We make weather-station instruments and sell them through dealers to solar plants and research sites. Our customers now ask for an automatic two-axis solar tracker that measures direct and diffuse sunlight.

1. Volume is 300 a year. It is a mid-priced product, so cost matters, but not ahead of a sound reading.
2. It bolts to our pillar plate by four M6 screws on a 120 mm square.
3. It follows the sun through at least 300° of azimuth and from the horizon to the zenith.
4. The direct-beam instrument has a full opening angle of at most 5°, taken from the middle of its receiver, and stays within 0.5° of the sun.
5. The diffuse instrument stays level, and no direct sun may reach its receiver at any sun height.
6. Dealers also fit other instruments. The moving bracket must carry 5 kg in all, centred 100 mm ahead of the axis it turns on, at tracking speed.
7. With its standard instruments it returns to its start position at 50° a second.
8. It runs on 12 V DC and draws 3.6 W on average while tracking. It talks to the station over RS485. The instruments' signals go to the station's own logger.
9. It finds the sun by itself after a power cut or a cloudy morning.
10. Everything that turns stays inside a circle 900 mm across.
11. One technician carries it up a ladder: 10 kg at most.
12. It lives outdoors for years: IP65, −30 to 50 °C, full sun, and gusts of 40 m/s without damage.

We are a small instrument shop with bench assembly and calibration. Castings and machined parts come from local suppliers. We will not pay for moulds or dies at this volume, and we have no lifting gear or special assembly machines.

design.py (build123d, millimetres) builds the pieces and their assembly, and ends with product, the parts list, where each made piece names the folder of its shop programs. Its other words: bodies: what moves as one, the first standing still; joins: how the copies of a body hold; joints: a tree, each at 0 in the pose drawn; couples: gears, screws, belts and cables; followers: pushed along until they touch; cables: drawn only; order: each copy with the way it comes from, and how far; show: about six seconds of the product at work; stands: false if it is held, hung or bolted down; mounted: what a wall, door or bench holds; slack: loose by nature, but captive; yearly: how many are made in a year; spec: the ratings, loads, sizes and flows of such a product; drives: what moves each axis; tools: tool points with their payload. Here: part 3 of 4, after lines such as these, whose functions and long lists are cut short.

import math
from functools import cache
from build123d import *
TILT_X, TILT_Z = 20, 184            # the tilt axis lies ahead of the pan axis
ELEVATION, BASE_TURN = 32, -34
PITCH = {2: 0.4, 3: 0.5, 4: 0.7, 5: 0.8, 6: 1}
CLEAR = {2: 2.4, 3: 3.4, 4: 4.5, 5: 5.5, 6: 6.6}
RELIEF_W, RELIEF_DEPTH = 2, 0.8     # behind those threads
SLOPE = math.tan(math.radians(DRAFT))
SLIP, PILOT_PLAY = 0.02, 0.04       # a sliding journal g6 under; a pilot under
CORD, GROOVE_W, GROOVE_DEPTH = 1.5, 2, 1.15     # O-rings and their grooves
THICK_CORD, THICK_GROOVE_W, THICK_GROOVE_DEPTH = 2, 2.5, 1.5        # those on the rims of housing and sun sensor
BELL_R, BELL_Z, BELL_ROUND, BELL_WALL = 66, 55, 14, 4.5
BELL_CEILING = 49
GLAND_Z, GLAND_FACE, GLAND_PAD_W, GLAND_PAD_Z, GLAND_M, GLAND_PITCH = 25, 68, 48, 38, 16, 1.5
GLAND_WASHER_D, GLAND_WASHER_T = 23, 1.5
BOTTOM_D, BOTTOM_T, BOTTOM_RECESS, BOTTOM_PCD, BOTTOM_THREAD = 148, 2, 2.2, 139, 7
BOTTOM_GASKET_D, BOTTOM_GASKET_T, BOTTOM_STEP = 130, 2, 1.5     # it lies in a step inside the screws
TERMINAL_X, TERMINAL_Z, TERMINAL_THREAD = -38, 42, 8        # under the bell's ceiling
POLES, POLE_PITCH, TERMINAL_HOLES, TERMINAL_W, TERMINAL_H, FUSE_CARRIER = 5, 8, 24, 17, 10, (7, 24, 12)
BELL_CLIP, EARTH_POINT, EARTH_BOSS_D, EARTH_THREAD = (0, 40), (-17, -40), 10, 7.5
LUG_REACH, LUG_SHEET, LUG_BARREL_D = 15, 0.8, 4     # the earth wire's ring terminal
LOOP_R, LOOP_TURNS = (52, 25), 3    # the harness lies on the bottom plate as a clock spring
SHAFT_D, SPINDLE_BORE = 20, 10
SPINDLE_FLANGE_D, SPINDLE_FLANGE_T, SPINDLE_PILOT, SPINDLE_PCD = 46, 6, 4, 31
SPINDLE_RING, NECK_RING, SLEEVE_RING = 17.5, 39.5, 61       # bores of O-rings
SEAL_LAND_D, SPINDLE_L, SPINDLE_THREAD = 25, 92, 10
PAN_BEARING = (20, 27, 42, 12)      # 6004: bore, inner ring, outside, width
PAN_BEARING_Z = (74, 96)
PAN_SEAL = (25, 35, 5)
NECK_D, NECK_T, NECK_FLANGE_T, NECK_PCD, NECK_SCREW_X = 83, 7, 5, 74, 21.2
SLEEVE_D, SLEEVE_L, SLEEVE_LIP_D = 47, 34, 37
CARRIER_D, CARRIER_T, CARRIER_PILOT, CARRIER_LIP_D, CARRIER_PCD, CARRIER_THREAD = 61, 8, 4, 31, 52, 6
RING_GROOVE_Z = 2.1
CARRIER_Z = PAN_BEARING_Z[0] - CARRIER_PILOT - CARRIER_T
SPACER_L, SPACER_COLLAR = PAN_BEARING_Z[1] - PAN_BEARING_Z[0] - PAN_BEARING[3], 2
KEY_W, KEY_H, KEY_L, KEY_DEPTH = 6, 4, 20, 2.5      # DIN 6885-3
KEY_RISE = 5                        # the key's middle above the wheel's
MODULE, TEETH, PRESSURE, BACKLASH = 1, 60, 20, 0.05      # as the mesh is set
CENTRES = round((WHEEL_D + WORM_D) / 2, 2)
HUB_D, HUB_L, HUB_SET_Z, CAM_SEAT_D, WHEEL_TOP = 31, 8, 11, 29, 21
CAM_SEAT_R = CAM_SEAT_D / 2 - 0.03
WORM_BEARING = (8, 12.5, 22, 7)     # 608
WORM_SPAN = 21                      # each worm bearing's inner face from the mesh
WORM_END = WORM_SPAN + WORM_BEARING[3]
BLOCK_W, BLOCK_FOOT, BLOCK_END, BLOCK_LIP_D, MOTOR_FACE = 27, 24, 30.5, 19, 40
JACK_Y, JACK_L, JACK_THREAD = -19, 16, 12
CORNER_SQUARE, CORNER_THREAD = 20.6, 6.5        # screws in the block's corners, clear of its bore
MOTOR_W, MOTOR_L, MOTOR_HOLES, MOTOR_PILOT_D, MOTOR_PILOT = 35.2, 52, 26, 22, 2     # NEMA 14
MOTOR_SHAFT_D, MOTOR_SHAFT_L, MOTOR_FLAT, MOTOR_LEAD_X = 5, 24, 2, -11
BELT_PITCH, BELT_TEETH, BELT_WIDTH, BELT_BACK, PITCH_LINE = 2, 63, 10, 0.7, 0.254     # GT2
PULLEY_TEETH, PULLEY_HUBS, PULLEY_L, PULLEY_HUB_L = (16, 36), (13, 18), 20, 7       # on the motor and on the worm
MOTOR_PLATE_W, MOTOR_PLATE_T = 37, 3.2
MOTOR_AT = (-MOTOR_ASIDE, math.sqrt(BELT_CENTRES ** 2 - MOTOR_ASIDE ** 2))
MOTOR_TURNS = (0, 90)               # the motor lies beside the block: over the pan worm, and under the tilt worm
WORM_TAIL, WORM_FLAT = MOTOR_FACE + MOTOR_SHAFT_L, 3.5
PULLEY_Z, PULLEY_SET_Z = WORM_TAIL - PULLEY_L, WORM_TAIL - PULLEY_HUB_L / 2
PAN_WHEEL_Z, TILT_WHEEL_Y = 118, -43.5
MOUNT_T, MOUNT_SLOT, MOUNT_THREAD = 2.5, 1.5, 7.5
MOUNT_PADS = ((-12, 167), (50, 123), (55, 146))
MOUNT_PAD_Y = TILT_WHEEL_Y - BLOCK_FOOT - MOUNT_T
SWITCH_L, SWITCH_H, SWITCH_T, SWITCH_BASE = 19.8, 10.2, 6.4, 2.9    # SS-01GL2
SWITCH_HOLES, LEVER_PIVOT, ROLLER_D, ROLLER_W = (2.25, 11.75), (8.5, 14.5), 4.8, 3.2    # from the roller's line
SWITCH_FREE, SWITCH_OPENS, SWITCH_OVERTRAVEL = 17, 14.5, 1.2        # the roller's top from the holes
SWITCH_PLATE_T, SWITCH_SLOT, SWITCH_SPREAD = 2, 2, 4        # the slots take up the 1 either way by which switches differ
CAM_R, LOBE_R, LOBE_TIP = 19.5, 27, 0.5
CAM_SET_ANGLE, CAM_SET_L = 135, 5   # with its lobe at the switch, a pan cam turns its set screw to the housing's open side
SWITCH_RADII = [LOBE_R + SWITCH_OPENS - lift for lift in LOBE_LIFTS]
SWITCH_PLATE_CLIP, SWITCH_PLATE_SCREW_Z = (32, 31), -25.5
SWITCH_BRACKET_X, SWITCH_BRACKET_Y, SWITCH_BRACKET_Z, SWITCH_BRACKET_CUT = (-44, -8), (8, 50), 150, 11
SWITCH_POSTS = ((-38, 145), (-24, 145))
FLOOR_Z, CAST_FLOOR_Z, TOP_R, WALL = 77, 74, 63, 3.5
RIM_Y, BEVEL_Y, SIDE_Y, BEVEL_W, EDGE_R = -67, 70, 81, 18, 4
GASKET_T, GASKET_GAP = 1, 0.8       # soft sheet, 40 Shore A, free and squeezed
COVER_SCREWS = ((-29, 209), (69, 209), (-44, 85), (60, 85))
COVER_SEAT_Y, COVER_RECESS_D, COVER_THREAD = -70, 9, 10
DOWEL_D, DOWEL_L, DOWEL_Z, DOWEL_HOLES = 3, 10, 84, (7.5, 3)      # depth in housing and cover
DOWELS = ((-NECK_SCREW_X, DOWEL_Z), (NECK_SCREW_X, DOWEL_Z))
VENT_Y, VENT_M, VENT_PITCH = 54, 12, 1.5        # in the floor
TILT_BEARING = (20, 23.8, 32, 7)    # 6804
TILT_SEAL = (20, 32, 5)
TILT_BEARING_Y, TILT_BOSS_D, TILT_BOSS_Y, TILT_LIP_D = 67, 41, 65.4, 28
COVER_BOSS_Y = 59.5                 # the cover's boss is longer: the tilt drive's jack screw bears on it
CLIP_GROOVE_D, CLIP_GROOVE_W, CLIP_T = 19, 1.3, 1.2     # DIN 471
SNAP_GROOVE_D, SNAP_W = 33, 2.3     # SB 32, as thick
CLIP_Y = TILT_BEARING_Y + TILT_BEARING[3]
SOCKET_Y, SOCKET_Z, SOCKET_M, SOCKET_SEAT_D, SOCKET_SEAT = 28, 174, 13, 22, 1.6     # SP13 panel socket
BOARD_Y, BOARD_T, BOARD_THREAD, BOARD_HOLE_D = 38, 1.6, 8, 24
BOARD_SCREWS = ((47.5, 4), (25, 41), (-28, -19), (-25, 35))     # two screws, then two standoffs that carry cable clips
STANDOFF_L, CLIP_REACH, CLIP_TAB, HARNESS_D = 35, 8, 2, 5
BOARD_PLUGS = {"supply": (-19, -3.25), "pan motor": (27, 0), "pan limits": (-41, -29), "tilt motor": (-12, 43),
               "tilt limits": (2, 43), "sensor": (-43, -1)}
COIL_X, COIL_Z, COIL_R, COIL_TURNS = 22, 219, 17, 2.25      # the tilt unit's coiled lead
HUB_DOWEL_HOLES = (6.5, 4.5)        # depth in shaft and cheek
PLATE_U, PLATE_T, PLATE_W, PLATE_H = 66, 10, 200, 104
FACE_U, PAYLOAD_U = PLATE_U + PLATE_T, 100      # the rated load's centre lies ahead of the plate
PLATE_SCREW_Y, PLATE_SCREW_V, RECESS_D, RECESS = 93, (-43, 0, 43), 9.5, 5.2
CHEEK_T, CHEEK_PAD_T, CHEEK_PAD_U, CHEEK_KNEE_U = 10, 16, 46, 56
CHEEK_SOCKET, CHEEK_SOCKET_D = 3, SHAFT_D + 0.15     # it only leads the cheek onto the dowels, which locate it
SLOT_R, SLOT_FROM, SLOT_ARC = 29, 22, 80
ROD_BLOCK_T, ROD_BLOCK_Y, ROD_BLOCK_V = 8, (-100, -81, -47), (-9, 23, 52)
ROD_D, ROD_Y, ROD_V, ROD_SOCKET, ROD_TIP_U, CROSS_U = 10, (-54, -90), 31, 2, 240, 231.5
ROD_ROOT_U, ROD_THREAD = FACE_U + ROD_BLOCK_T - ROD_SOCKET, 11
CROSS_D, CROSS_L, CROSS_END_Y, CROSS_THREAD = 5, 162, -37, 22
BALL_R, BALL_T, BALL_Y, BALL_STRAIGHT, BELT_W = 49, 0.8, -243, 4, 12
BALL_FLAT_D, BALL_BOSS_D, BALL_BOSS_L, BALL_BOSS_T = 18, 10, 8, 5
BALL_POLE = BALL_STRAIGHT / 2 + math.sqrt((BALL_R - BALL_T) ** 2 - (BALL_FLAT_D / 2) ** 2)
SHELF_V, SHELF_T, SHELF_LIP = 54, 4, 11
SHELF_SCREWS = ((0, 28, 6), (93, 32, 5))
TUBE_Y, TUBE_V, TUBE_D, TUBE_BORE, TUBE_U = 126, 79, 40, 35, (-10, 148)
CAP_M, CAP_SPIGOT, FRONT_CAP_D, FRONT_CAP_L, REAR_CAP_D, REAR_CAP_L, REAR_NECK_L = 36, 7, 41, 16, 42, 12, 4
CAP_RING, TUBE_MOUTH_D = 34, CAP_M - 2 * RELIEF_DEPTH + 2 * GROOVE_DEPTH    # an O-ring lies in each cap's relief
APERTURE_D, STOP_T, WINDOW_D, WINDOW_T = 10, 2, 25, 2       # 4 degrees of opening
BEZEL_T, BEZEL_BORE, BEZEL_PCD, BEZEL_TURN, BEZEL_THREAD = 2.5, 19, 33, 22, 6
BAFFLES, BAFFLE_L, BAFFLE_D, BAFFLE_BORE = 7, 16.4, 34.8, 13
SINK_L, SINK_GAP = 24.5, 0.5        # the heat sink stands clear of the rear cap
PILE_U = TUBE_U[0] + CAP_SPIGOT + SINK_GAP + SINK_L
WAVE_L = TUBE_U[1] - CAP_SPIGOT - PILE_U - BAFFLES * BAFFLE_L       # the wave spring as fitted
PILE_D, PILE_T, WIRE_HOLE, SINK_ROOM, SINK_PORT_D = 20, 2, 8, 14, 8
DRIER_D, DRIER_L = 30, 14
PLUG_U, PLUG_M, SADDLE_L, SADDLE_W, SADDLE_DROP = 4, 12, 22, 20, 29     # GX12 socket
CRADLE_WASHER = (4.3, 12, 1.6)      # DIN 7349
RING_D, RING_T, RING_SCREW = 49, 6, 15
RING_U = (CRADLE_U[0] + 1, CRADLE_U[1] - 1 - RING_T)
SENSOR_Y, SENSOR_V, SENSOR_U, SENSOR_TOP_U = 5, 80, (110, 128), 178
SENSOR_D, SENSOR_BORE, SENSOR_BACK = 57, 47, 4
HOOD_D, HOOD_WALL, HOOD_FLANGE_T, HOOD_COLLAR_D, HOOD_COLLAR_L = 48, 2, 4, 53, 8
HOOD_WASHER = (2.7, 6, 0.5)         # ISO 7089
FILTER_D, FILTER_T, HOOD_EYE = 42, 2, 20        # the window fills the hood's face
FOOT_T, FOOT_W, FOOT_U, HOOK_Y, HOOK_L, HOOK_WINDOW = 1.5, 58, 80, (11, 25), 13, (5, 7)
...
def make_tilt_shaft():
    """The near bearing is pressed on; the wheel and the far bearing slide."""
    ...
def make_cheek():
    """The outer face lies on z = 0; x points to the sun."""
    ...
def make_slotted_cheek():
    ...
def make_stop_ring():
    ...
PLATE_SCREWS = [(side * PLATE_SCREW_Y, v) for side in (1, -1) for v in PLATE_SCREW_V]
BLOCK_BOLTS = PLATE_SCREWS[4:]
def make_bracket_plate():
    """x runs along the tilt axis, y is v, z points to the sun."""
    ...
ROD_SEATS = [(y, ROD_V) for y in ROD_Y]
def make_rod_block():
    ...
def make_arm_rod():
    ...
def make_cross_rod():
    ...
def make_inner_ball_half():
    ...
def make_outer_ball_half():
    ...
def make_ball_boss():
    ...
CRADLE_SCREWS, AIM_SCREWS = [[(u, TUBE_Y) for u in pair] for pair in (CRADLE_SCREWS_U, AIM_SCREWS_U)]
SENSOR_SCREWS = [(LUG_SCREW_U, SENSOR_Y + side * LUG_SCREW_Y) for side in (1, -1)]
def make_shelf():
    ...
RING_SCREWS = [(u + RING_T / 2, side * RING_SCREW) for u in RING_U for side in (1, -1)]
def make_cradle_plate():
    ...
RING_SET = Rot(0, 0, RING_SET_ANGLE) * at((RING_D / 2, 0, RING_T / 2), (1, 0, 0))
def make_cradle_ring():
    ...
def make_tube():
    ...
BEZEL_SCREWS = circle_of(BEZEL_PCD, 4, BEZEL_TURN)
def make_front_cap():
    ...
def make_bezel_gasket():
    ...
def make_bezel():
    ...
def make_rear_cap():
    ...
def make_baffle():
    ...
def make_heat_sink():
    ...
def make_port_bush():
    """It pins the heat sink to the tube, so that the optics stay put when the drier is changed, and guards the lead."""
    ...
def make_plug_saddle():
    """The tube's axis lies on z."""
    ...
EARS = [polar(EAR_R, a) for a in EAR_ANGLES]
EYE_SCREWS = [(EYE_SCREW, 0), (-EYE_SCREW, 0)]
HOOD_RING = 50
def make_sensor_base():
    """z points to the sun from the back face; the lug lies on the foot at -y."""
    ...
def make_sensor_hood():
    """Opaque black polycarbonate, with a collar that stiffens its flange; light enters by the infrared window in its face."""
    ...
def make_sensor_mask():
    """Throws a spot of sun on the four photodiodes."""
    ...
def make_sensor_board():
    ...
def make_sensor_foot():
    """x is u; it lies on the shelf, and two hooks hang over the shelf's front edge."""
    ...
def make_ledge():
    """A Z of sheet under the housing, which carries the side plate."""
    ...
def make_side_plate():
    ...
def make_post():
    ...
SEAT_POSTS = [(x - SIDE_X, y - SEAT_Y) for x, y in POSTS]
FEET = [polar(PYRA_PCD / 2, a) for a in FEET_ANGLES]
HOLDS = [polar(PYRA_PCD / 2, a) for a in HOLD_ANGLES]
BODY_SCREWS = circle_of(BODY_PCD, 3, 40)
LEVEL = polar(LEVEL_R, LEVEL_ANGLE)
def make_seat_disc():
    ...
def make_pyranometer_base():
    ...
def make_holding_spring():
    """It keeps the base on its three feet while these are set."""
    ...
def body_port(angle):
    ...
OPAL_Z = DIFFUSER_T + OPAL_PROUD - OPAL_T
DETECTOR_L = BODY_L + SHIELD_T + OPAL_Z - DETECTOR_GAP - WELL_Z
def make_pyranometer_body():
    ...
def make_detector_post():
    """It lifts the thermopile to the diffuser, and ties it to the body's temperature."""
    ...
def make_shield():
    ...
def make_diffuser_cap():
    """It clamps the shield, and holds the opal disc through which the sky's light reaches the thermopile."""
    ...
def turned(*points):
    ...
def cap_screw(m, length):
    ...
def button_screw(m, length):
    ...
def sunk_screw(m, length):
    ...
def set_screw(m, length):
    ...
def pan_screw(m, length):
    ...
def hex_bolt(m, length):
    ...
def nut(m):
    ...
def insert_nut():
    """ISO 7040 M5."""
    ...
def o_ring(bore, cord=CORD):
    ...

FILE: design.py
def cover_ring():
    """As it lies in the housing's groove."""
    line = cord_line(RIM_Y + THICK_GROOVE_DEPTH / 2).outer_wire()
    with BuildPart() as part:
        for edge in line.edges():
            sweep(Plane(edge.position_at(0), z_dir=edge.tangent_at(0)) * Face(Wire.make_circle(THICK_CORD / 2)), edge)
    return part.part


WASHER = {4: (4.9, 8.6, 1), 5: (5.3, 10, 1), 6: (6.4, 12, 1.6)}     # a bonded seal, then ISO 7089


def flat_ring(bore, d, t):
    return turned((bore / 2, 0), (d / 2, 0), (d / 2, t), (bore / 2, t))


@cache
def washer(m):
    return flat_ring(*WASHER[m])


def inner_ring(bore, ring, outside, width):
    return turned((bore / 2, 0, 0.3), (ring / 2, 0), (ring / 2, width), (bore / 2, width, 0.3))


def outer_ring(bore, ring, outside, width):
    return turned((ring / 2 + 0.1, 0), (outside / 2, 0, 0.3), (outside / 2, width, 0.3), (ring / 2 + 0.1, width))


def lip_seal(shaft, outside, width):
    """Its closed face lies on z = 0; case and lip are drawn a little into bore and shaft."""
    r, big = shaft / 2, outside / 2 + 0.1
    return turned((r + 0.6, 0), (big, 0), (big, width, 0.4), (big - 1.3, width), (big - 1.3, 1.3), (r + 1.8, 1.3),
                  (r + 1.8, width - 0.8), (r + 0.6, width - 0.8), (r - 0.1, width - 1.8))


def circlip():
    with BuildPart() as part:
        with BuildSketch():
            with Locations((0, -0.5)):
                Circle(CLIP_GROOVE_D / 2 + 2.1)
            with Locations((-2.6, 11.3), (2.6, 11.3)):
                Circle(2)
            Circle(CLIP_GROOVE_D / 2, mode=Mode.SUBTRACT)
            Rectangle(1.4, 15, align=(Align.CENTER, Align.MIN), mode=Mode.SUBTRACT)
            with Locations((-2.7, 11.4), (2.7, 11.4)):
                Circle(1, mode=Mode.SUBTRACT)
        extrude(amount=CLIP_T)
    return part.part


def snap_ring():
    with BuildPart() as part:
        with BuildSketch():
            Circle(SNAP_GROOVE_D / 2)
            Circle(SNAP_GROOVE_D / 2 - SNAP_W, mode=Mode.SUBTRACT)
            Rectangle(6, SNAP_GROOVE_D, align=(Align.CENTER, Align.MIN), mode=Mode.SUBTRACT)
        extrude(amount=CLIP_T)
    return part.part


def locknut():
    with BuildPart() as part:
        revolve(half_section((SHAFT_D / 2, 0), (13, 0), (16, 1.5), (16, 6), (SHAFT_D / 2, 6)), Axis.Z)
        with PolarLocations(16, 4):
            Box(4, 4, 6, align=UP, mode=Mode.SUBTRACT)
    return part.part


def key():
    with BuildPart() as part:
        with BuildSketch():
            SlotOverall(KEY_L, KEY_W)
        extrude(amount=KEY_H)
    return part.part


def motor():
    """Its face lies on z = 0, its body above."""
    with BuildPart() as part:
        extrude(outline([(x, y, 4) for x, y in square_of(MOTOR_W)]), MOTOR_L)
        with BuildSketch(Plane.XY.offset(8)):       # the lamination stack between the end bells
            Rectangle(2 * MOTOR_W, 2 * MOTOR_W)
            add(outline([(x, y, 6) for x, y in square_of(MOTOR_W - 0.4)]), mode=Mode.SUBTRACT)
        extrude(amount=MOTOR_L - 17, mode=Mode.SUBTRACT)
        Cylinder(MOTOR_PILOT_D / 2, MOTOR_PILOT, align=DOWN)
        with Locations((MOTOR_LEAD_X, 0, MOTOR_L)):     # grommet of the lead
            Cylinder(3.5, 1.5, align=UP)
        with Locations(at((0, 0, -MOTOR_PILOT), (0, 0, -1))):
            hole(MOTOR_SHAFT_D + 0.1, MOTOR_L)
        with Locations(*[at((x, y, 0), (0, 0, -1)) for x, y in square_of(MOTOR_HOLES)]):
            hole(3, 5)
    return part.part


def motor_shaft():
    with BuildPart() as part:
        revolve(half_section((0, -MOTOR_SHAFT_L), (MOTOR_SHAFT_D / 2 - 0.01, -MOTOR_SHAFT_L, 0.3),
                             (MOTOR_SHAFT_D / 2 - 0.01, MOTOR_L - 3), (0, MOTOR_L - 3)), Axis.Z)
        with Locations((MOTOR_FLAT, 0, -MOTOR_SHAFT_L)):
            Box(2, MOTOR_SHAFT_D, 15, align=(Align.MIN, Align.CENTER, Align.MIN), mode=Mode.SUBTRACT)
    return part.part


def tooth_r(teeth):
    return teeth * BELT_PITCH / (2 * math.pi) - PITCH_LINE


def pulley(k, bore):
    """GT2, with two flanges; the hub is at the top."""
    r, hub, rim = tooth_r(PULLEY_TEETH[k]), PULLEY_HUBS[k] / 2, PULLEY_L - PULLEY_HUB_L
    flange = max(hub, r + 1.3)
    with BuildPart() as part:
        revolve(half_section((bore / 2, 0), (flange, 0), (flange, 1), (r, 1), (r, rim - 1), (flange, rim - 1), (flange, rim),
                             *[(hub, rim)] * (hub < flange), (hub, PULLEY_L, 0.3), (bore / 2, PULLEY_L)), Axis.Z)
        with Locations((0, 0, 1)):
            with PolarLocations(r - 0.2, PULLEY_TEETH[k]):
                Cylinder(0.56, rim - 2, align=UP, mode=Mode.SUBTRACT)
        with Locations(at((-hub, 0, PULLEY_SET_Z - PULLEY_Z), (-1, 0, 0))):
            hole(3, hub)
    return part.part


def belt():
    """Its back, as it lies on both pulleys; the teeth are left off"""
    small, big = map(tooth_r, PULLEY_TEETH)
    with BuildPart() as part:
        extrude(belt_line((0, 0), big + BELT_BACK, MOTOR_AT, small + BELT_BACK), BELT_WIDTH, dir=(0, 0, 1))
        extrude(belt_line((0, 0), big, MOTOR_AT, small), BELT_WIDTH, dir=(0, 0, 1), mode=Mode.SUBTRACT)
    return part.part


SWITCH_MIDDLE, ROLLER_X = -sum(SWITCH_HOLES) / 2, SWITCH_FREE - ROLLER_D / 2
PIVOT = (LEVER_PIVOT[0], -LEVER_PIVOT[1])
LEVER_L = math.dist(PIVOT, (ROLLER_X, 0))
LEVER_SWING = math.degrees(math.asin((ROLLER_X - PIVOT[0]) / LEVER_L)
                           - math.asin((SWITCH_OPENS - SWITCH_OVERTRAVEL - ROLLER_D / 2 - PIVOT[0]) / LEVER_L))


def limit_switch():
    """It lies on z = 0 with its holes on the y axis; the roller's line is the x axis."""
    with BuildPart() as part:
        with Locations((-SWITCH_BASE, SWITCH_MIDDLE)):
            Box(SWITCH_H, SWITCH_L, SWITCH_T, align=(Align.MIN, Align.CENTER, Align.MIN))
        with Locations(*[(-SWITCH_BASE, SWITCH_MIDDLE + y, SWITCH_T / 2) for y in (-8, 0, 8)]):     # solder tags
            Box(3.5, 0.6, 2, align=(Align.MAX, Align.CENTER, Align.CENTER))
        with Locations(*[(PIVOT[0] - 0.5, PIVOT[1], z) for z in (0, SWITCH_T - 1)]):    # ears of the lever's hinge
            Box(3.5, 3, 1, align=UP)
        with Locations((*PIVOT, SWITCH_T), *[(0, -s, SWITCH_T) for s in SWITCH_HOLES]):
            hole(1.1, SWITCH_T)
        with Locations(*[(0, -s, SWITCH_T) for s in SWITCH_HOLES]):
            hole(CLEAR[2], SWITCH_T)
    return part.part


def switch_lever():
    with BuildPart() as part:
        with BuildSketch(Plane.XY.offset((SWITCH_T - ROLLER_W) / 2)):
            add(belt_line((ROLLER_X, 0), 0.8, PIVOT, 0.7))
            with Locations((ROLLER_X, 0)):
                Circle(ROLLER_D / 2)
        extrude(amount=ROLLER_W)
        with Locations(PIVOT):
            Cylinder(0.5, SWITCH_T, align=UP)
    return part.part


def cable_clip():
    """Its screw stands on z; the cable runs along y."""
    r = HARNESS_D / 2
    with BuildPart() as part:
        with BuildSketch(Plane.XZ):
            with Locations((CLIP_REACH, r + 1)):
                Circle(r + 1)
            with Locations((-4, 0)):
                Rectangle(CLIP_REACH + 4, CLIP_TAB, align=Align.MIN)
            with Locations((CLIP_REACH, r + 1)):
                Circle(r, mode=Mode.SUBTRACT)
        extrude(amount=4, both=True)
        with Locations((0, 0, CLIP_TAB)):
            hole(CLEAR[3], CLIP_TAB)
    return part.part


def standoff():
    with BuildPart() as part:
        extrude(hexagon(5.5), STANDOFF_L)
        Cylinder(1.5, 8, align=DOWN)
        with Locations((0, 0, STANDOFF_L)):
            hole(3, 8)
    return part.part


def terminal_strip():
    """Its poles lie along x and the wires enter along y. The middle pole is the plus, with a fuse in a carrier that pulls out."""
    with BuildPart() as part:
        Box(POLES * POLE_PITCH - 1, TERMINAL_W, TERMINAL_H, align=UP)
        with Locations((0, 0, TERMINAL_H)):
            with GridLocations(POLE_PITCH, 11, POLES, 2):
                Cylinder(2.5, 4, align=UP)
            Box(*FUSE_CARRIER, align=UP)
            with GridLocations(TERMINAL_HOLES, 0, 2, 1):
                hole(3.2, TERMINAL_H)
    return part.part


def ring_terminal():
    """Its eye lies on z = 0, its barrel along x."""
    with BuildPart() as part:
        with BuildSketch():
            Circle(4)
            Rectangle(LUG_REACH - 1, LUG_BARREL_D - 1, align=(Align.MIN, Align.CENTER))
            Circle(2.15, mode=Mode.SUBTRACT)
        extrude(amount=LUG_SHEET)
        with Locations(at((LUG_REACH, 0, LUG_BARREL_D / 2 + 0.1), (1, 0, 0))):
            Cylinder(LUG_BARREL_D / 2, 8, align=DOWN)
    return part.part

def vent():
    with BuildPart() as part:
        extrude(hexagon(17), 3)
        revolve(half_section((3, -7), (VENT_M / 2, -7), (VENT_M / 2, 0), (7.5, 0), (7.5, 5.5, 0.8), (0, 5.5), (0, 0), (3, 0)),
                Axis.Z)
    return part.part


def spindle_bush():
    r = SPINDLE_BORE / 2 + 0.02
    return turned((r - 1.2, -6), (r, -6, 0.3), (r, 0), (r + 2, 0), (r + 2, 2), (r - 1.2, 2, 0, 1.2))


def limiter():
    r, head = LIMITER_D / 2, LIMITER_HEAD_D / 2
    return turned((2.1, -LUG_T), (r, -LUG_T, 0.3), (r, 0), (head, 0), (head, LIMITER_HEAD), (2.1, LIMITER_HEAD))


def gland(m, flats, length, bore, thread=8):
    with BuildPart() as part:
        revolve(half_section((bore / 2, -thread), (m / 2, -thread), (m / 2, 0), (0.48 * flats, 0), (0.48 * flats, 5.5),
                             (0.55 * flats, 5.5), (0.55 * flats, length, 0, flats / 5), (bore / 2, length)), Axis.Z)
        extrude(hexagon(flats), 3.5)
        Cylinder(bore / 2, length, align=UP, mode=Mode.SUBTRACT)
    return part.part


def fluted(bore, d, z0, z1, flutes):
    """A coupling ring or back nut with grip flutes."""
    with BuildPart() as part:
        revolve(half_section((bore / 2, z0), (d / 2, z0, 0.6), (d / 2, z1, 1.2), (bore / 2, z1)), Axis.Z)
        with Locations((0, 0, z0)):
            with PolarLocations(d / 2 + 0.7, flutes):
                Cylinder(1.3, z1 - z0, align=UP, mode=Mode.SUBTRACT)
    return part.part


def disc(d, t):
    return turned((0, 0), (d / 2, 0), (d / 2, t), (0, t))


def dowel():
    return turned((0, 0), (DOWEL_D / 2, 0, 0.3), (DOWEL_D / 2, DOWEL_L, 0.3), (0, DOWEL_L))


def thumb_screw():
    return turned((0, -THUMB_L), (2, -THUMB_L, 0.6), (2, 0), (4, 0), (4, 6), (8, 6, 0.4), (8, 9.5, 0.4), (0, 9.5))


def tube_socket():
    r = PLUG_M / 2
    return turned((0, -TUBE_SOCKET_L), (r, -TUBE_SOCKET_L), (r, 0), (7.5, 0), (7.5, 2), (r, 2), (r, 8), (0, 8))


def tube_plug():
    """A ribbed coupling ring, the shell, and a saddle clamp with two screws."""
    r = PLUG_M / 2
    with BuildPart() as part:
        revolve(half_section((r, 2.5), (7.5, 2.5, 0.5), (7.5, 10, 0.5), (6.4, 10), (6.4, 12.5), (5.8, 12.5), (5.8, 21), (4.5, 23),
                             (4, 23), (4, 28), (0, 28), (0, 8), (r, 8)), Axis.Z)
        with Locations((0, 0, 2.5)):
            with PolarLocations(7.7, 24):
                Cylinder(0.5, 5.5, align=UP, mode=Mode.SUBTRACT)
        with Locations((0, 0, 26)):
            Box(2.4, 14, 4)
            with Locations(*[at((1.2, side * 5.4, 0), (1, 0, 0)) for side in (1, -1)]):
                Cylinder(1.6, 1.3, align=UP)
    return part.part


def sensor_socket():
    return turned((0, -10), (SOCKET_M / 2, -10), (SOCKET_M / 2, 0), (10.5, 0), (10.5, 4, 0.6), (7.5, 4), (7.5, 12), (0, 12))


def sensor_plug():
    return turned((0, 12), (7.5, 12), (7.5, 16), (9, 16), (7, 27), (7.8, 41), (6, 41), (6, PLUG_L - 3), (0, PLUG_L - 3))


def dust_cap():
    with BuildPart() as part:
        revolve(half_section((7.5, 0), (9.5, 0), (9.5, 11, 1.5), (3, 11), (3, 13), (0, 13), (0, 9), (7.5, 9)), Axis.Z)
        with PolarLocations(10.2, 12, 15):
            Cylinder(1.3, 11, align=UP, mode=Mode.SUBTRACT)
    return part.part


def bubble_level():
    return turned((0, 0), (LEVEL_D / 2, 0), (LEVEL_D / 2, 6), (5, 6), (5, 5.4), (0, 5.4))


def drying_cartridge():
    r = BODY_PORT_M / 2
    return turned((0, -30), (5, -30), (5, -7), (r, -7), (r, 0), (9, 0), (9, 5, 0.8), (0, 5))


# ================================================================ places
BASE, FLIP = Rot(0, 0, BASE_TURN), Rot(180, 0, 0)
BOTTOM = BASE * Pos(0, 0, BOTTOM_RECESS - BOTTOM_T)
BRACKET = Pos(TILT_X, 0, TILT_Z) * Rot(0, -ELEVATION, 0)            # x is u, z is v
WHEELS = (at((0, 0, PAN_WHEEL_Z), (0, 0, 1), (-1, 0, 0)), at((TILT_X, TILT_WHEEL_Y, TILT_Z), (0, 1, 0), (0, 0, 1)))
BLOCKS = [wheel * at((-CENTRES, 0, 0), (0, -1, 0), (1, 0, 0)) for wheel in WHEELS]
PLATES = [block * Rot(0, 0, turn) * Pos(0, 0, MOTOR_FACE) for block, turn in zip(BLOCKS, MOTOR_TURNS)]
MOTORS = [plate * Pos(*MOTOR_AT) * FLIP for plate in PLATES]
ROTORS = [plate * Pos(*MOTOR_AT, -MOTOR_FACE) * Rot(0, 0, 180) for plate in PLATES]
DECKS = [wheel * Pos(0, 0, BLOCK_W / 2) for wheel in WHEELS]        # under the switches' plates
SWITCHES = [deck * Pos(0, 0, SWITCH_PLATE_T / 2) * switch_place(radius, angle, side)
            for deck, radius, angles in zip(DECKS, SWITCH_RADII, SWITCH_WAYS) for angle, side in zip(angles, (-1, 1))]
CAM_SIDES = (Location(), Pos(0, 0, SWITCH_T) * FLIP)    # the tilt cams are turned over: their set screws face away from the worm
CAMS = [wheel * Pos(0, 0, HUB_L + k * SWITCH_T) * Rot(0, 0, lobe) * side
        for wheel, pair, side in zip(WHEELS, LOBES, CAM_SIDES) for k, lobe in enumerate(pair)]
JACK_TIPS = (CENTRES - SLEEVE_D / 2, CENTRES - TILT_BOSS_D / 2 - 2 * SLOPE * (1.6 - JACK_Y - TILT_WHEEL_Y - COVER_BOSS_Y))
GLAND = BASE * at((0, -GLAND_FACE, GLAND_Z), (0, -1, 0), (1, 0, 0))
BOARD = at((TILT_X, BOARD_Y, TILT_Z), (0, -1, 0), (1, 0, 0))
STANDOFFS = [BOARD * Pos(x, y, BOARD_T) for x, y in BOARD_SCREWS[2:]]
CLIPS = [BASE * Pos(*BELL_CLIP, TERMINAL_Z) * Rot(0, 0, 90) * FLIP, *[place * Pos(0, 0, STANDOFF_L) for place in STANDOFFS],
         DECKS[1] * Pos(*SWITCH_PLATE_CLIP, SWITCH_PLATE_T) * Rot(0, 0, 180)]
VENT = Pos(0, VENT_Y, FLOOR_Z - GLAND_GAP) * FLIP
TERMINALS = BASE * Pos(TERMINAL_X, 0, TERMINAL_Z) * FLIP
EARTH = BASE * Pos(*EARTH_POINT, TERMINAL_Z) * Rot(0, 0, 100) * FLIP
SOCKET = at(SOCKET_AT + SOCKET_WAY * GASKET_GAP, SOCKET_WAY)
DUST_CAP = at((-57, -2, 138), (-1, 0, 0))
SIDES = (-1, 1)
CHEEKS = [BRACKET * at((0, side * PLATE_W / 2, 0), (0, -side, 0), (1, 0, 0)) for side in SIDES]
SHELF = BRACKET * Pos(0, 0, SHELF_V)
PYRANOMETER = Pos(SIDE_X, SEAT_Y, SEAT_Z)
BODY = PYRANOMETER * Pos(0, 0, PYRA_GAP + PYRA_BASE_T)
SEALED_SCREWS = [*[Pos(x, y, FLOOR_Z) * FLIP for x, y in PAN_DRIVE_SCREWS],
                 *[at((x, COVER_SEAT_Y, z), (0, -1, 0)) for x, z in COVER_SCREWS],
                 *[BASE * Pos(x, y, BELL_CEILING) * FLIP for x, y in SPINDLE_SCREWS]]


def sunward(u, y=0, v=0):
    """A place on the bracket whose z points to the sun; x runs along the tilt axis."""
    return BRACKET * at((u, y, v), (1, 0, 0), (0, 1, 0))


def on_tube(u):
    return sunward(u, TUBE_Y, TUBE_V)


def on_sensor(u):
    return sunward(u, SENSOR_Y, SENSOR_V)


def on_cross_rod(y):
    """z points out toward the ball."""
    return BRACKET * at((CROSS_U, y, ROD_V), (0, -1, 0), (1, 0, 0))


def on_tilt_axis(y, way):
    return at((TILT_X, y, TILT_Z), (0, way, 0), (1, 0, 0))


TUBE_PLUG = on_tube(PLUG_U) * at((0, -SADDLE_DROP - GLAND_GAP, 0), (0, -1, 0), (1, 0, 0))
LEAD_PORT, DRIER_PORT = [BODY * body_port(angle) * Pos(0, 0, GLAND_GAP) for angle in (LEAD_ANGLE, DRIER_ANGLE)]
SENSOR_GLAND = on_sensor(SENSOR_U[0]) * Pos(0, SENSOR_GLAND_V, 0) * FLIP
BEZEL_U = TUBE_U[1] + FRONT_CAP_L + GASKET_GAP
STOP_CLAMP = CHEEKS[0] * Pos(*polar(SLOT_R, -SLOT_FROM)) * FLIP

if __name__ == "__main__":
    wheel, worm, worm_block = make_worm_wheel(), make_worm(), make_worm_block()
    thrust_ring, trip_cam, motor_plate, pan_stop = make_thrust_ring(), make_trip_cam(), make_motor_plate(), make_pan_stop()
    arm_rod, baffle, cradle_ring, post = make_arm_rod(), make_baffle(), make_cradle_ring(), make_post()
    assembly = Compound(children=[
        BASE * make_pedestal(),  # Pedestal-1
        GLAND * Pos(0, 0, (GLAND_GAP - GLAND_WASHER_T) / 2) * make_gland_washer(),  # Gland washer-1
        GLAND * Pos(0, 0, GLAND_GAP) * gland(GLAND_M, 19, 25, 7),  # Supply gland-1
        BASE * Pos(0, 0, BOTTOM_RECESS + (BOTTOM_STEP - BOTTOM_GASKET_T) / 2) * make_bottom_gasket(),  # Bottom gasket-1
        BOTTOM * make_bottom_plate(),  # Bottom plate-1
        *[BOTTOM * Pos(x, y) * FLIP * sunk_screw(3, 8) for x, y in BOTTOM_SCREWS],  # Bottom screw
        TERMINALS * terminal_strip(),  # Terminal strip-1
        *[TERMINALS * Pos(x - TERMINAL_X, y, TERMINAL_H) * pan_screw(3, 16) for x, y in TERMINAL_SCREWS],  # Terminal screw
        EARTH * ring_terminal(),  # Earth terminal-1
        EARTH * Pos(0, 0, LUG_SHEET) * pan_screw(4, 6),  # Earth screw-1
        *[place * cable_clip() for place in CLIPS],  # Cable clip
        *[place * Pos(0, 0, CLIP_TAB) * pan_screw(3, 8) for place in CLIPS],  # Clip screw
        CLIPS[3] * Pos(0, 0, -SWITCH_PLATE_T) * FLIP * nut(3),  # Clip nut-1
        *[place * pan_stop for place in (BASE * Pos(*BELL_STOP, BELL_Z), Pos(*HEAD_STOP, FLOOR_Z) * FLIP)],  # Pan stop
        Pos(0, 0, BELL_Z - RING_GROOVE_Z) * o_ring(SPINDLE_RING),  # Spindle ring-1
        *[Pos(0, 0, z) * o_ring(NECK_RING) for z in (BELL_Z - GROOVE_DEPTH / 2, CARRIER_Z + CARRIER_T + RING_GROOVE_Z)],  # Neck ring
        Pos(0, 0, FLOOR_Z + RING_GROOVE_Z) * o_ring(SLEEVE_RING),  # Sleeve ring-1
        Pos(0, 0, BELL_Z) * Rot(0, 0, 180) * make_pan_spindle(),  # Pan spindle-1
        *[place * spindle_bush() for place in (Pos(0, 0, BELL_Z + SPINDLE_L), Pos(0, 0, BELL_Z - SPINDLE_PILOT) * FLIP)],  # Spindle bush
        *[place * Pos(0, 0, WASHER[4][2]) * cap_screw(4, 12) for place in SEALED_SCREWS[6:]],  # Spindle screw
        *[Pos(0, 0, z) * inner_ring(*PAN_BEARING) for z in PAN_BEARING_Z],  # Pan bearing inner
        *[Pos(0, 0, z) * outer_ring(*PAN_BEARING) for z in PAN_BEARING_Z],  # Pan bearing outer
        Pos(0, 0, PAN_BEARING_Z[1] - SPACER_L) * make_inner_spacer(),  # Inner spacer-1
        Pos(0, 0, PAN_BEARING_Z[1] - SPACER_L) * make_outer_spacer(),  # Outer spacer-1
        Pos(0, 0, FLOOR_Z) * make_bearing_sleeve(),  # Bearing sleeve-1
        Pos(0, 0, CARRIER_Z) * make_seal_carrier(),  # Seal carrier-1
        Pos(0, 0, CARRIER_Z) * lip_seal(*PAN_SEAL),  # Pan seal-1
        *[Pos(x, y, CARRIER_Z) * FLIP * sunk_screw(3, 12) for x, y in CARRIER_SCREWS],  # Carrier screw
        *[Pos(x, y, FLOOR_Z - NECK_FLANGE_T) * FLIP * cap_screw(4, 12) for x, y in NECK_SCREWS],  # Neck screw
        WHEELS[0] * Pos(0, 0, WHEEL_TOP) * locknut(),  # Locknut-1
        *[place * wheel for place in WHEELS],  # Worm wheel
        *[place * at((SHAFT_D / 2 - KEY_DEPTH, 0, KEY_RISE), (1, 0, 0), (0, 0, 1)) * key() for place in WHEELS],  # Key
        *[place * at((0, (SHAFT_D - SLIP) / 2 + 4, HUB_SET_Z), (0, 1, 0)) * set_screw(4, 4) for place in WHEELS],  # Wheel set screw
        *[place * trip_cam for place in CAMS],  # Trip cam
        *[place * CAM_SET * Pos(0, 0, CAM_SEAT_R + CAM_SET_L - CAM_R) * set_screw(3, CAM_SET_L) for place in CAMS],  # Cam set screw
        *[place * worm_block for place in BLOCKS],  # Worm block
        *[place * at((tip - JACK_L, JACK_Y, 0), (-1, 0, 0)) * set_screw(4, JACK_L) for place, tip in zip(BLOCKS, JACK_TIPS)],  # Jack screw
        *[place * worm for place in BLOCKS],  # Worm
        *[place * Pos(0, 0, z) * inner_ring(*WORM_BEARING) for place in BLOCKS for z in (-WORM_END, WORM_SPAN)],  # Worm bearing inner
        *[place * Pos(0, 0, z) * outer_ring(*WORM_BEARING) for place in BLOCKS for z in (-WORM_END, WORM_SPAN)],  # Worm bearing outer
        *[place * Pos(0, 0, WORM_END) * thrust_ring for place in BLOCKS],  # Thrust ring
        *[place * motor_plate for place in PLATES],  # Motor plate
        *[place * Pos(x, y, MOTOR_PLATE_T) * sunk_screw(3, 8) for place in PLATES for x, y in CORNER_SCREWS],  # Corner screw
        *[place * motor() for place in MOTORS],  # Motor
        *[place * motor_shaft() for place in MOTORS],  # Motor shaft
        *[place * Pos(x, y, -MOTOR_PLATE_T) * FLIP * button_screw(3, 6) for place in MOTORS for x, y in square_of(MOTOR_HOLES)],  # Motor screw
        *[place * Pos(0, 0, PULLEY_Z) * pulley(0, MOTOR_SHAFT_D) for place in ROTORS],  # Motor pulley
        *[place * at((-MOTOR_FLAT - 4, 0, PULLEY_SET_Z), (-1, 0, 0)) * set_screw(3, 4) for place in ROTORS],  # Motor set screw
        *[place * Pos(0, 0, PULLEY_Z) * pulley(1, WORM_BEARING[0]) for place in BLOCKS],  # Worm pulley
        *[place * at((-WORM_FLAT - 4, 0, PULLEY_SET_Z), (-1, 0, 0)) * set_screw(3, 4) for place in BLOCKS],  # Worm set screw
        *[place * Pos(0, 0, PULLEY_Z + 1.5 - MOTOR_FACE) * belt() for place in PLATES],  # Belt
        Location() * make_switch_bracket(),  # Switch bracket-1
        *[at((x, SWITCH_BRACKET_Y[1] - SWITCH_PLATE_T, z), (0, -1, 0)) * pan_screw(3, 8) for x, z in SWITCH_POSTS],  # Switch bracket screw
        DECKS[1] * make_switch_plate(),  # Switch plate-1
        *[BLOCKS[1] * at((side * CORNER_SQUARE / 2, BLOCK_W / 2 + SWITCH_PLATE_T, SWITCH_PLATE_SCREW_Z), (0, 1, 0)) * pan_screw(3, 6) for side in SIDES],  # Switch plate screw
        *[place * limit_switch() for place in SWITCHES],  # Limit switch
        *[place * switch_lever() for place in SWITCHES],  # Switch lever
        *[place * Pos(0, -s, SWITCH_T) * cap_screw(2, 12) for place in SWITCHES for s in SWITCH_HOLES],  # Switch screw
        *[place * Pos(0, -s, -SWITCH_PLATE_T) * FLIP * nut(2) for place in SWITCHES for s in SWITCH_HOLES],  # Switch nut
        Location() * make_housing(),  # Housing-1
        VENT * vent(),  # Vent-1
        *[place * washer(4) for place in SEALED_SCREWS],  # Sealing washer
        *[place * Pos(0, 0, WASHER[4][2]) * cap_screw(4, 25) for place in SEALED_SCREWS[:2]],  # Drive screw
        BOARD * make_control_board(),  # Control board-1
        *[BOARD * Pos(x, y, BOARD_T) * pan_screw(3, 8) for x, y in BOARD_SCREWS[:2]],  # Board screw
        *[place * standoff() for place in STANDOFFS],  # Standoff
        Location() * make_side_cover(),  # Side cover-1
        Location() * cover_ring(),  # Cover gasket-1
        *[at((x, RIM_Y + DOWEL_HOLES[0], z), (0, -1, 0)) * dowel() for x, z in DOWELS],  # Dowel
        *[place * Pos(0, 0, WASHER[4][2]) * pan_screw(4, 12) for place in SEALED_SCREWS[2:6]],  # Cover screw
        at((STOP_PIN[0], -SIDE_Y, STOP_PIN[1]), (0, -1, 0)) * cap_screw(5, 8),  # Stop screw-1
        at((0, MOUNT_PAD_Y + MOUNT_T, 0), (0, -1, 0), (1, 0, 0)) * make_drive_mount(),  # Drive mount-1
        *[at((x, MOUNT_PAD_Y, z), (0, -1, 0)) * cap_screw(4, 10) for x, z in MOUNT_BLOCK_HOLES],  # Block screw
        *[at((x, MOUNT_PAD_Y + MOUNT_T, z), (0, 1, 0)) * pan_screw(4, 8) for x, z in MOUNT_PADS],  # Mount screw
        *[on_tilt_axis(side * TILT_BEARING_Y, side) * inner_ring(*TILT_BEARING) for side in SIDES],  # Tilt bearing inner
        *[on_tilt_axis(side * TILT_BEARING_Y, side) * outer_ring(*TILT_BEARING) for side in SIDES],  # Tilt bearing outer
        *[on_tilt_axis(y, side) * circlip() for y, side in CLIP_FACES],  # Circlip
        *[on_tilt_axis(side * CLIP_Y, side) * snap_ring() for side in SIDES],  # Snap ring
        *[on_tilt_axis(side * SIDE_Y, -side) * lip_seal(*TILT_SEAL) for side in SIDES],  # Tilt seal
        BRACKET * at((0, 0, 0), (0, 1, 0), (1, 0, 0)) * make_tilt_shaft(),  # Tilt shaft-1
        *[place * Pos(x, y, CHEEK_PAD_T - CHEEK_SOCKET - HUB_DOWEL_HOLES[1] + 0.5) * dowel() for place in CHEEKS for x, y in HUB_DOWELS],  # Hub dowel
        CHEEKS[0] * make_slotted_cheek(),  # Slotted cheek-1
        CHEEKS[1] * make_cheek(),  # Cheek-1
        *[place * Pos(x, y, RECESS) * FLIP * cap_screw(3, 16) for place in CHEEKS for x, y in HUB_SCREWS],  # Hub screw
        CHEEKS[0] * Pos(0, 0, CHEEK_T) * make_stop_ring(),  # Stop ring-1
        STOP_CLAMP * washer(5),  # Clamp washer-1
        STOP_CLAMP * Pos(0, 0, WASHER[5][2]) * cap_screw(5, 16),  # Clamp screw-1
        sunward(PLATE_U) * make_bracket_plate(),  # Bracket plate-1
        *[sunward(FACE_U - RECESS, y, v) * cap_screw(5, 16) for y, v in PLATE_SCREWS[:4]],  # Plate screw
        sunward(FACE_U) * make_rod_block(),  # Rod block-1
        *[sunward(FACE_U + ROD_BLOCK_T - RECESS, y, v) * cap_screw(5, 25) for y, v in BLOCK_BOLTS],  # Rod block screw
        *[sunward(ROD_ROOT_U, y, v) * arm_rod for y, v in ROD_SEATS],  # Arm rod
        *[sunward(FACE_U, y, v) * FLIP * sunk_screw(5, 16) for y, v in ROD_SEATS],  # Rod screw
        *[sunward(CROSS_U + CROSS_D / 2 + 8, y, v) * hex_bolt(4, 8) for y, v in ROD_SEATS],  # Lock screw
        on_cross_rod(CROSS_END_Y) * make_cross_rod(),  # Cross rod-1
        on_cross_rod(BALL_Y + BALL_POLE) * make_ball_boss(),  # Ball boss-1
        on_cross_rod(BALL_Y + BALL_POLE + BALL_BOSS_L) * FLIP * insert_nut(),  # Ball nut-1
        on_cross_rod(BALL_Y + BALL_POLE) * make_inner_ball_half(),  # Inner ball half-1
        on_cross_rod(BALL_Y - BALL_POLE) * FLIP * make_outer_ball_half(),  # Outer ball half-1
        SHELF * make_shelf(),  # Shelf-1
        sunward(FACE_U + SHELF_T, *SHELF_SCREWS[0][:2]) * washer(6),  # Large shelf washer-1
        sunward(FACE_U + SHELF_T + WASHER[6][2], *SHELF_SCREWS[0][:2]) * cap_screw(6, 14),  # Large shelf screw-1
        sunward(FACE_U + SHELF_T, *SHELF_SCREWS[1][:2]) * washer(5),  # Small shelf washer-1
        sunward(FACE_U + SHELF_T + WASHER[5][2], *SHELF_SCREWS[1][:2]) * cap_screw(5, 12),  # Small shelf screw-1
        SHELF * Pos(0, TUBE_Y, 0) * make_cradle_plate(),  # Cradle plate-1
        *[SHELF * Pos(u, y, -SHELF_T) * FLIP * flat_ring(*CRADLE_WASHER) for u, y in CRADLE_SCREWS],  # Cradle washer
        *[SHELF * Pos(u, y, -SHELF_T - CRADLE_WASHER[2]) * FLIP * cap_screw(4, 10) for u, y in CRADLE_SCREWS],  # Cradle screw
        *[SHELF * Pos(u, y, -5) * FLIP * set_screw(4, 5) for u, y in AIM_SCREWS],  # Aiming screw
        *[on_tube(u) * cradle_ring for u in RING_U],  # Cradle ring
        *[SHELF * Pos(u, TUBE_Y + y, 0) * FLIP * sunk_screw(3, 10) for u, y in RING_SCREWS],  # Ring screw
        *[on_tube(u) * RING_SET * Pos(0, 0, (TUBE_D - RING_D) / 2 + 4) * set_screw(3, 4) for u in RING_U],  # Ring set screw
        on_tube(TUBE_U[0]) * make_tube(),  # Tube-1
        *[on_tube(u) * o_ring(CAP_RING) for u in (TUBE_U[0] + RELIEF_W / 2, TUBE_U[1] - RELIEF_W / 2)],  # Cap ring
        on_tube(TUBE_U[1]) * make_front_cap(),  # Front cap-1
        on_tube(TUBE_U[1] + FRONT_CAP_L - WINDOW_T) * disc(WINDOW_D, WINDOW_T),  # Window-1
        on_tube(BEZEL_U - (GASKET_T + GASKET_GAP) / 2) * make_bezel_gasket(),  # Bezel gasket-1
        on_tube(BEZEL_U) * make_bezel(),  # Bezel-1
        *[on_tube(BEZEL_U + BEZEL_T) * Pos(x, y) * sunk_screw(2, 8) for x, y in BEZEL_SCREWS],  # Bezel screw
        on_tube(TUBE_U[0]) * FLIP * make_rear_cap(),  # Rear cap-1
        on_tube(TUBE_U[0] + CAP_SPIGOT - DRIER_L) * disc(DRIER_D, DRIER_L),  # Tube drier-1
        on_tube(PILE_U - SINK_L) * make_heat_sink(),  # Heat sink-1
        on_tube(PILE_U - PILE_T) * disc(PILE_D, PILE_T),  # Beam thermopile-1
        *[on_tube(PILE_U + (k + 1) * BAFFLE_L) * FLIP * baffle for k in range(BAFFLES)],  # Baffle
        on_tube(PILE_U + BAFFLES * BAFFLE_L) * flat_ring(28, 34, WAVE_L),  # Wave spring-1
        on_tube(PLUG_U) * at((0, -BAFFLE_D / 2, 0), (0, -1, 0)) * make_port_bush(),  # Port bush-1
        on_tube(PLUG_U) * make_plug_saddle(),  # Plug saddle-1
        *[place * Pos(0, 0, -(GLAND_WASHER_T + GLAND_GAP) / 2) * flat_ring(PLUG_M, PORT_WASHER_D, GLAND_WASHER_T) for place in (TUBE_PLUG, LEAD_PORT, DRIER_PORT, VENT)],  # Port washer
        TUBE_PLUG * tube_socket(),  # Tube socket-1
        TUBE_PLUG * tube_plug(),  # Tube plug-1
        SHELF * Pos(0, SENSOR_Y, 0) * make_sensor_foot(),  # Sensor foot-1
        on_sensor(SENSOR_U[0]) * make_sensor_base(),  # Sensor base-1
        *[SHELF * Pos(u, y, FOOT_T + LUG_T) * limiter() for u, y in SENSOR_SCREWS],  # Lug sleeve
        *[SHELF * Pos(u, y, FOOT_T + LUG_T + LIMITER_HEAD) * cap_screw(4, 12) for u, y in SENSOR_SCREWS],  # Sensor screw
        on_sensor(SENSOR_U[0] + SENSOR_BACK) * Pos(0, -13) * disc(12, 4),  # Sensor drier-1

        SENSOR_GLAND * gland(SENSOR_GLAND_M, 11, 16, LEAD_D, 7.5),  # Sensor gland-1
        on_sensor(SENSOR_U[0] + SENSOR_BACK) * Pos(0, SENSOR_GLAND_V) * nut(SENSOR_GLAND_M),  # Gland nut-1
        on_sensor(SENSOR_U[0] + EYE_Z) * make_sensor_board(),  # Sensor board-1
        on_sensor(SENSOR_U[0] + EYE_Z + BOARD_T) * make_sensor_mask(),  # Sensor mask-1
        *[on_sensor(SENSOR_U[0] + EYE_Z + BOARD_T + 2) * Pos(x, y) * pan_screw(2.2, 9.5) for x, y in EYE_SCREWS],  # Mask screw
        on_sensor(SENSOR_U[1] - THICK_GROOVE_DEPTH / 2) * o_ring(HOOD_RING, THICK_CORD),  # Hood seal-1
        on_sensor(SENSOR_U[1]) * make_sensor_hood(),  # Sensor hood-1
        on_sensor(SENSOR_TOP_U - FILTER_T) * disc(FILTER_D, FILTER_T),  # Sensor window-1
        *[on_sensor(SENSOR_U[1] + HOOD_FLANGE_T) * Pos(x, y) * flat_ring(*HOOD_WASHER) for x, y in EARS],  # Hood washer
        *[on_sensor(SENSOR_U[1] + HOOD_FLANGE_T + HOOD_WASHER[2]) * Pos(x, y) * pan_screw(2.2, 9.5) for x, y in EARS],  # Hood screw
        SOCKET * sensor_socket(),  # Sensor socket-1
        SOCKET * Pos(0, 0, -(GASKET_T + GASKET_GAP) / 2) * flat_ring(SOCKET_M, SOCKET_SEAT_D - 2, GASKET_T),  # Socket washer-1
        SOCKET * sensor_plug(),  # Sensor plug-1
        SOCKET * fluted(15, 20, 5, 16, 12),  # Coupling ring-1
        SOCKET * fluted(12, 17, 41, PLUG_L, 8),  # Back nut-1
        DUST_CAP * dust_cap(),  # Dust cap-1
        Location() * make_ledge(),  # Ledge-1
        *[Pos(x, y, FLOOR_Z - LEDGE_T) * FLIP * cap_screw(4, 10) for x, y in LEDGE_SCREWS],  # Ledge screw
        Pos(0, 0, SIDE_Z) * make_side_plate(),  # Side plate-1
        *[Pos(x, y, SIDE_Z - LEDGE_T) * FLIP * cap_screw(4, 16) for x, y in SIDE_SCREWS],  # Side screw
        *[Pos(x, y, SIDE_Z + SIDE_T) * nut(4) for x, y in SIDE_SCREWS],  # Side nut
        *[Pos(x, y, SIDE_Z - POST_BELOW) * post for x, y in POSTS],  # Post
        *[place * nut(6) for x, y in POSTS for place in (Pos(x, y, SIDE_Z + SIDE_T), Pos(x, y, SIDE_Z) * FLIP)],  # Post nut
        PYRANOMETER * Pos(0, 0, -SEAT_T) * make_seat_disc(),  # Seat disc-1
        *[PYRANOMETER * Pos(x, y) * button_screw(4, 8) for x, y in SEAT_POSTS],  # Seat screw
        PYRANOMETER * Pos(0, 0, PYRA_GAP) * make_pyranometer_base(),  # Pyranometer base-1
        *[PYRANOMETER * Pos(x, y, THUMB_L) * thumb_screw() for x, y in FEET[:2]],  # Levelling screw
        PYRANOMETER * Pos(*FEET[2], PYRA_GAP) * FLIP * pan_screw(4, 5),  # Fixed foot-1
        *[BODY * Pos(x, y, -HOLD_RECESS) * cap_screw(5, 25) for x, y in HOLDS],  # Holding screw
        *[PYRANOMETER * Pos(x, y, -SEAT_T - SPRING_L) * make_holding_spring() for x, y in HOLDS],  # Holding spring
        *[PYRANOMETER * Pos(x, y, -SEAT_T - SPRING_L) * FLIP * insert_nut() for x, y in HOLDS],  # Holding nut
        BODY * Pos(*LEVEL, -LEVEL_SEAT) * bubble_level(),  # Bubble level-1
        BODY * make_pyranometer_body(),  # Pyranometer body-1
        *[BODY * Pos(x, y, -PYRA_BASE_T) * FLIP * sunk_screw(3, 10) for x, y in BODY_SCREWS],  # Body screw
        LEAD_PORT * gland(BODY_PORT_M, 15, 22, SIGNAL_D),  # Signal gland-1
        DRIER_PORT * drying_cartridge(),  # Drying cartridge-1
        BODY * Pos(0, 0, WELL_Z) * make_detector_post(),  # Detector post-1
        BODY * Pos(0, 0, WELL_Z + DETECTOR_L - PILE_T) * disc(PILE_D, PILE_T),  # Sky thermopile-1
        BODY * Pos(0, 0, BODY_L - RELIEF_W / 2) * o_ring(DIFFUSER_RING),  # Diffuser ring-1
        BODY * Pos(0, 0, BODY_L) * make_shield(),  # Shield-1
        BODY * Pos(0, 0, BODY_L + SHIELD_T) * make_diffuser_cap(),  # Diffuser cap-1
        BODY * Pos(0, 0, BODY_L + SHIELD_T + OPAL_Z) * disc(DIFFUSER_EYE, OPAL_T),  # Diffuser-1
    ])


# ================================================================ product
def copies(name, first, last=None):
    return [f"{name}-{k}" for k in range(first, (last or first) + 1)]


def one(*names):
    return [f"{name}-1" for name in names]


def several(counts):
    return [copy for name, count in counts.items() for copy in copies(name, 1, count)]


def made(name, material, finish, **more):
    return {name: {"folder": name.lower().replace(" ", "_"), "material": material, "finish": finish, **more}}


def bought(what, *names, **more):
    return {name: {"bought": what, **({"finish": "stainless steel"} if what.startswith(("ISO", "TAPPING")) else {}), **more}
            for name in names}


def thread(d, pitch, z0, z1, male=True, xy=(0, 0)):
    return {"male": male, "d": d, "pitch": pitch, "from": [*xy, z0], "to": [*xy, z1]}


def spot(place, *point):
    return [round(v, 2) for v in (place * Pos(*point)).position]


def way(place, *vector):
    return [round(v, 4) for v in (place * Pos(*vector)).position - place.position]


def put(names, source, travel):
    return {"put": names, "from": list(source), "travel": travel}


def cable(d, *points, finish="black rubber"):
    """Points are (body, place) or (body, place, direction); without a direction the cable runs smoothly through."""
    places = [Vector(*p[1]) for p in points]
    legs = [Vector(), *[(b - a).normalized() for a, b in zip(places, places[1:])], Vector()]
    ways = [Vector(*p[2]) if len(p) > 2 else legs[k] + legs[k + 1] for k, p in enumerate(points)]
    through = [[p[0], list(p[1]), [round(v, 3) for v in w.normalized()]] for p, w in zip(points, ways)]
    return {"d": d, "finish": finish, "through": through}


def on(body, *places):
    return [(body, p) for p in places]


def board_plug(name, leaving=False):
    return "head", spot(BOARD, *BOARD_PLUGS[name], BOARD_T + 8), (0, -1 if leaving else 1, 0)


CAST, BAR, SHEET = "aluminium A356", "aluminium 6061-T6", "aluminium 5052-H32"
STAINLESS, TURNING = "stainless steel 304", "stainless steel 303"
WHITE, BLACK, SILVER, STEEL = "white paint", "black paint", "aluminium", "stainless steel"
STEPPER = "stepper motor NEMA 14, 52 long, 1.8 deg, 0.4 N m, 1.5 A, 2.8 ohm, 12 V drive"
PANEL_SOCKET = "panel socket SP13, 7 pins, IP68, with gasket"
MICROSWITCH = "microswitch SS-01GL2, roller lever, gold contacts, 30 V 0.1 A, from 1 mA"
AXES = ("pan", "tilt")
LIMITS = [f"{axis} {end} limit" for axis in AXES for end in ("low", "high")]
X, Y, Z, BACK, NEAR, BELOW = (1, 0, 0), (0, 1, 0), (0, 0, 1), (-1, 0, 0), (0, -1, 0), (0, 0, -1)
SUN, SHADE, OVER, UNDER = way(BRACKET, *X), way(BRACKET, *BACK), way(BRACKET, *Z), way(BRACKET, *BELOW)
TETHER_END = spot(DUST_CAP, 0, 0, 5.5)[:2] + [DUST_CAP.position.Z + 9.5]
# In microsteps the motor gives its two-phase holding torque over root 2, and 0.8 of that as it runs. The worm's efficiency is
# that of starting from rest, at a friction of 0.145.
MOTOR_HOLDING, RUNNING, BELT_EFFICIENCY, WORM_EFFICIENCY = 0.4 / math.sqrt(2), 0.8, 0.95, 0.285
PEAK_TORQUE = MOTOR_HOLDING * PULLEY_TEETH[1] / PULLEY_TEETH[0] * BELT_EFFICIENCY * TEETH * WORM_EFFICIENCY


def bearing(name, k):
    return [f"{name} inner-{k}", f"{name} outer-{k}"]


def drive_steps(k):
    """A drive is built on the bench: the bearings are pressed onto the worm, and slide into the block with it."""
    block = BLOCKS[k - 1]
    out, back = way(block, *Z), way(block, *BELOW)
    return [
        {"put": copies("Worm block", k)}, put(copies("Jack screw", k), way(block, *BACK), 25),
        {"group": f"{AXES[k - 1]} worm set", "steps": [
            {"put": copies("Worm", k)}, put(bearing("Worm bearing", 2 * k - 1), back, 12),
            put(bearing("Worm bearing", 2 * k), out, 50)]},
        put([f"@{AXES[k - 1]} worm set"], out, 75), put(copies("Thrust ring", k), out, 40),
        put(copies("Motor plate", k), out, 30), put(copies("Corner screw", 4 * k - 3, 4 * k), out, 15),
        put(copies("Worm pulley", k), out, 25), put(copies("Worm set screw", k), way(block, *BACK), 10)]


def motor_steps(k, *path):
    out = way(BLOCKS[k - 1], *Z)
    return [{"put": copies("Motor", k) + copies("Motor shaft", k), "path": list(path)},
            put(copies("Motor screw", 4 * k - 3, 4 * k), out, 15), put(copies("Motor pulley", k), out, 25),
            put(copies("Motor set screw", k), way(ROTORS[k - 1], *BACK), 10), {"put": copies("Belt", k), "in_place": "wound"}]


def switch_steps(k):
    """On a bench gauge with a post in the place of the lobe, each switch is slid in its slots until it just opens, and tightened."""
    return [step for n in (2 * k - 1, 2 * k) for step in (
        put(copies("Limit switch", n) + copies("Switch lever", n), way(SWITCHES[n - 1], *Z), 10),
        put(copies("Switch screw", 2 * n - 1, 2 * n), way(SWITCHES[n - 1], *Z), 15),
        put(copies("Switch nut", 2 * n - 1, 2 * n), way(SWITCHES[n - 1], *BELOW), 8))]


def clip_steps(k):
    return [put(copies(name, k), way(CLIPS[k - 1], *Z), 12) for name in ("Cable clip", "Clip screw")]


def wheel_steps(k, travel):
    """The wheel is pushed home on its shaft and its set screw is tightened; only then do the cams cover it."""
    out = way(WHEELS[k - 1], *Z)
    return [put(copies("Worm wheel", k), out, travel), put(copies("Wheel set screw", k), way(WHEELS[k - 1], *Y), 10),
            *[step for n in (2 * k - 1, 2 * k) for step in (
                put(copies("Trip cam", n), out, travel), put(copies("Cam set screw", n), way(CAMS[n - 1] * CAM_SET, *Z), 10))]]


def wheel_parts(k):
    pair = (2 * k - 1, 2 * k)
    return [f"Worm wheel-{k}", f"Key-{k}", f"Wheel set screw-{k}", *copies("Trip cam", *pair), *copies("Cam set screw", *pair)]


def worm_parts(k):
    return [f"Worm-{k}", f"Worm pulley-{k}", f"Worm set screw-{k}", *copies("Worm bearing inner", 2 * k - 1, 2 * k)]


def pulley_thread(k, bore):
    z = PULLEY_SET_Z - PULLEY_Z
    return [{"male": False, "d": 3, "pitch": PITCH[3], "from": [-PULLEY_HUBS[k] / 2, 0, z], "to": [-bore / 2, 0, z]}]


def at_point(body, place, point, heading):
    return body, spot(place, *point), way(place, *heading)


def in_clip(body, k, sense):
    """A cable's way through a clip."""
    return [at_point(body, CLIPS[k - 1], (CLIP_REACH, sense * y, HARNESS_D / 2 + 1), (0, sense, 0)) for y in (-4, 4)]


def motor_lead(k):
    return at_point("head", MOTORS[k - 1], (MOTOR_LEAD_X, 0, MOTOR_L + 1.5), Z)


def switch_tags(k):
    return at_point("head", SWITCHES[2 * k - 1], (-SWITCH_BASE - 3.5, SWITCH_MIDDLE, SWITCH_T / 2), BACK)


def loop():
    """The harness falls for half a turn from its clip in the bell, and then winds inward on the bottom plate."""
    top, floor, count = TERMINAL_Z - HARNESS_D / 2 - 1, BOTTOM_RECESS + HARNESS_D / 2, 8 * LOOP_TURNS
    fall = [(LOOP_R[0], 90 - angle, floor + (top - floor) * (1 + polar(1, angle)[0]) / 2) for angle in (45, 90, 135)]
    turns = [(LOOP_R[0] + (LOOP_R[1] - LOOP_R[0]) * k / count, -90 - 45 * k) for k in range(count + 1)]
    rise = [((-16, -17, 6), (-3, 4, 1)), ((-20, -2, 15), (2, 7, 7)), ((-9, 5, 29), (7, -1, 6))]
    return [*on("base", *[spot(BASE, *polar(r, angle), z) for r, angle, z in fall]),
            *[at_point("base", BASE, (*polar(r, angle), floor), (*polar(1, angle - 90), 0)) for r, angle in turns],
            *[at_point("base", BASE, point, heading) for point, heading in rise]]


def coil():
    """The turns of the tilt unit's coiled lead, from the clip on its switch plate to the one on the control board."""
    count, first, last = round(4 * COIL_TURNS), -17, spot(CLIPS[2], CLIP_REACH, 0, HARNESS_D / 2 + 1)[1]
    turns = [(polar(COIL_R, -90 - 90 * k), polar(1, 180 - 90 * k), first + (last - first) * k / count) for k in range(count)]
    return [("head", (round(COIL_X + x, 2), round(y, 2), round(COIL_Z + z, 2)), (u, 0.06, w)) for (x, z), (u, w), y in turns]
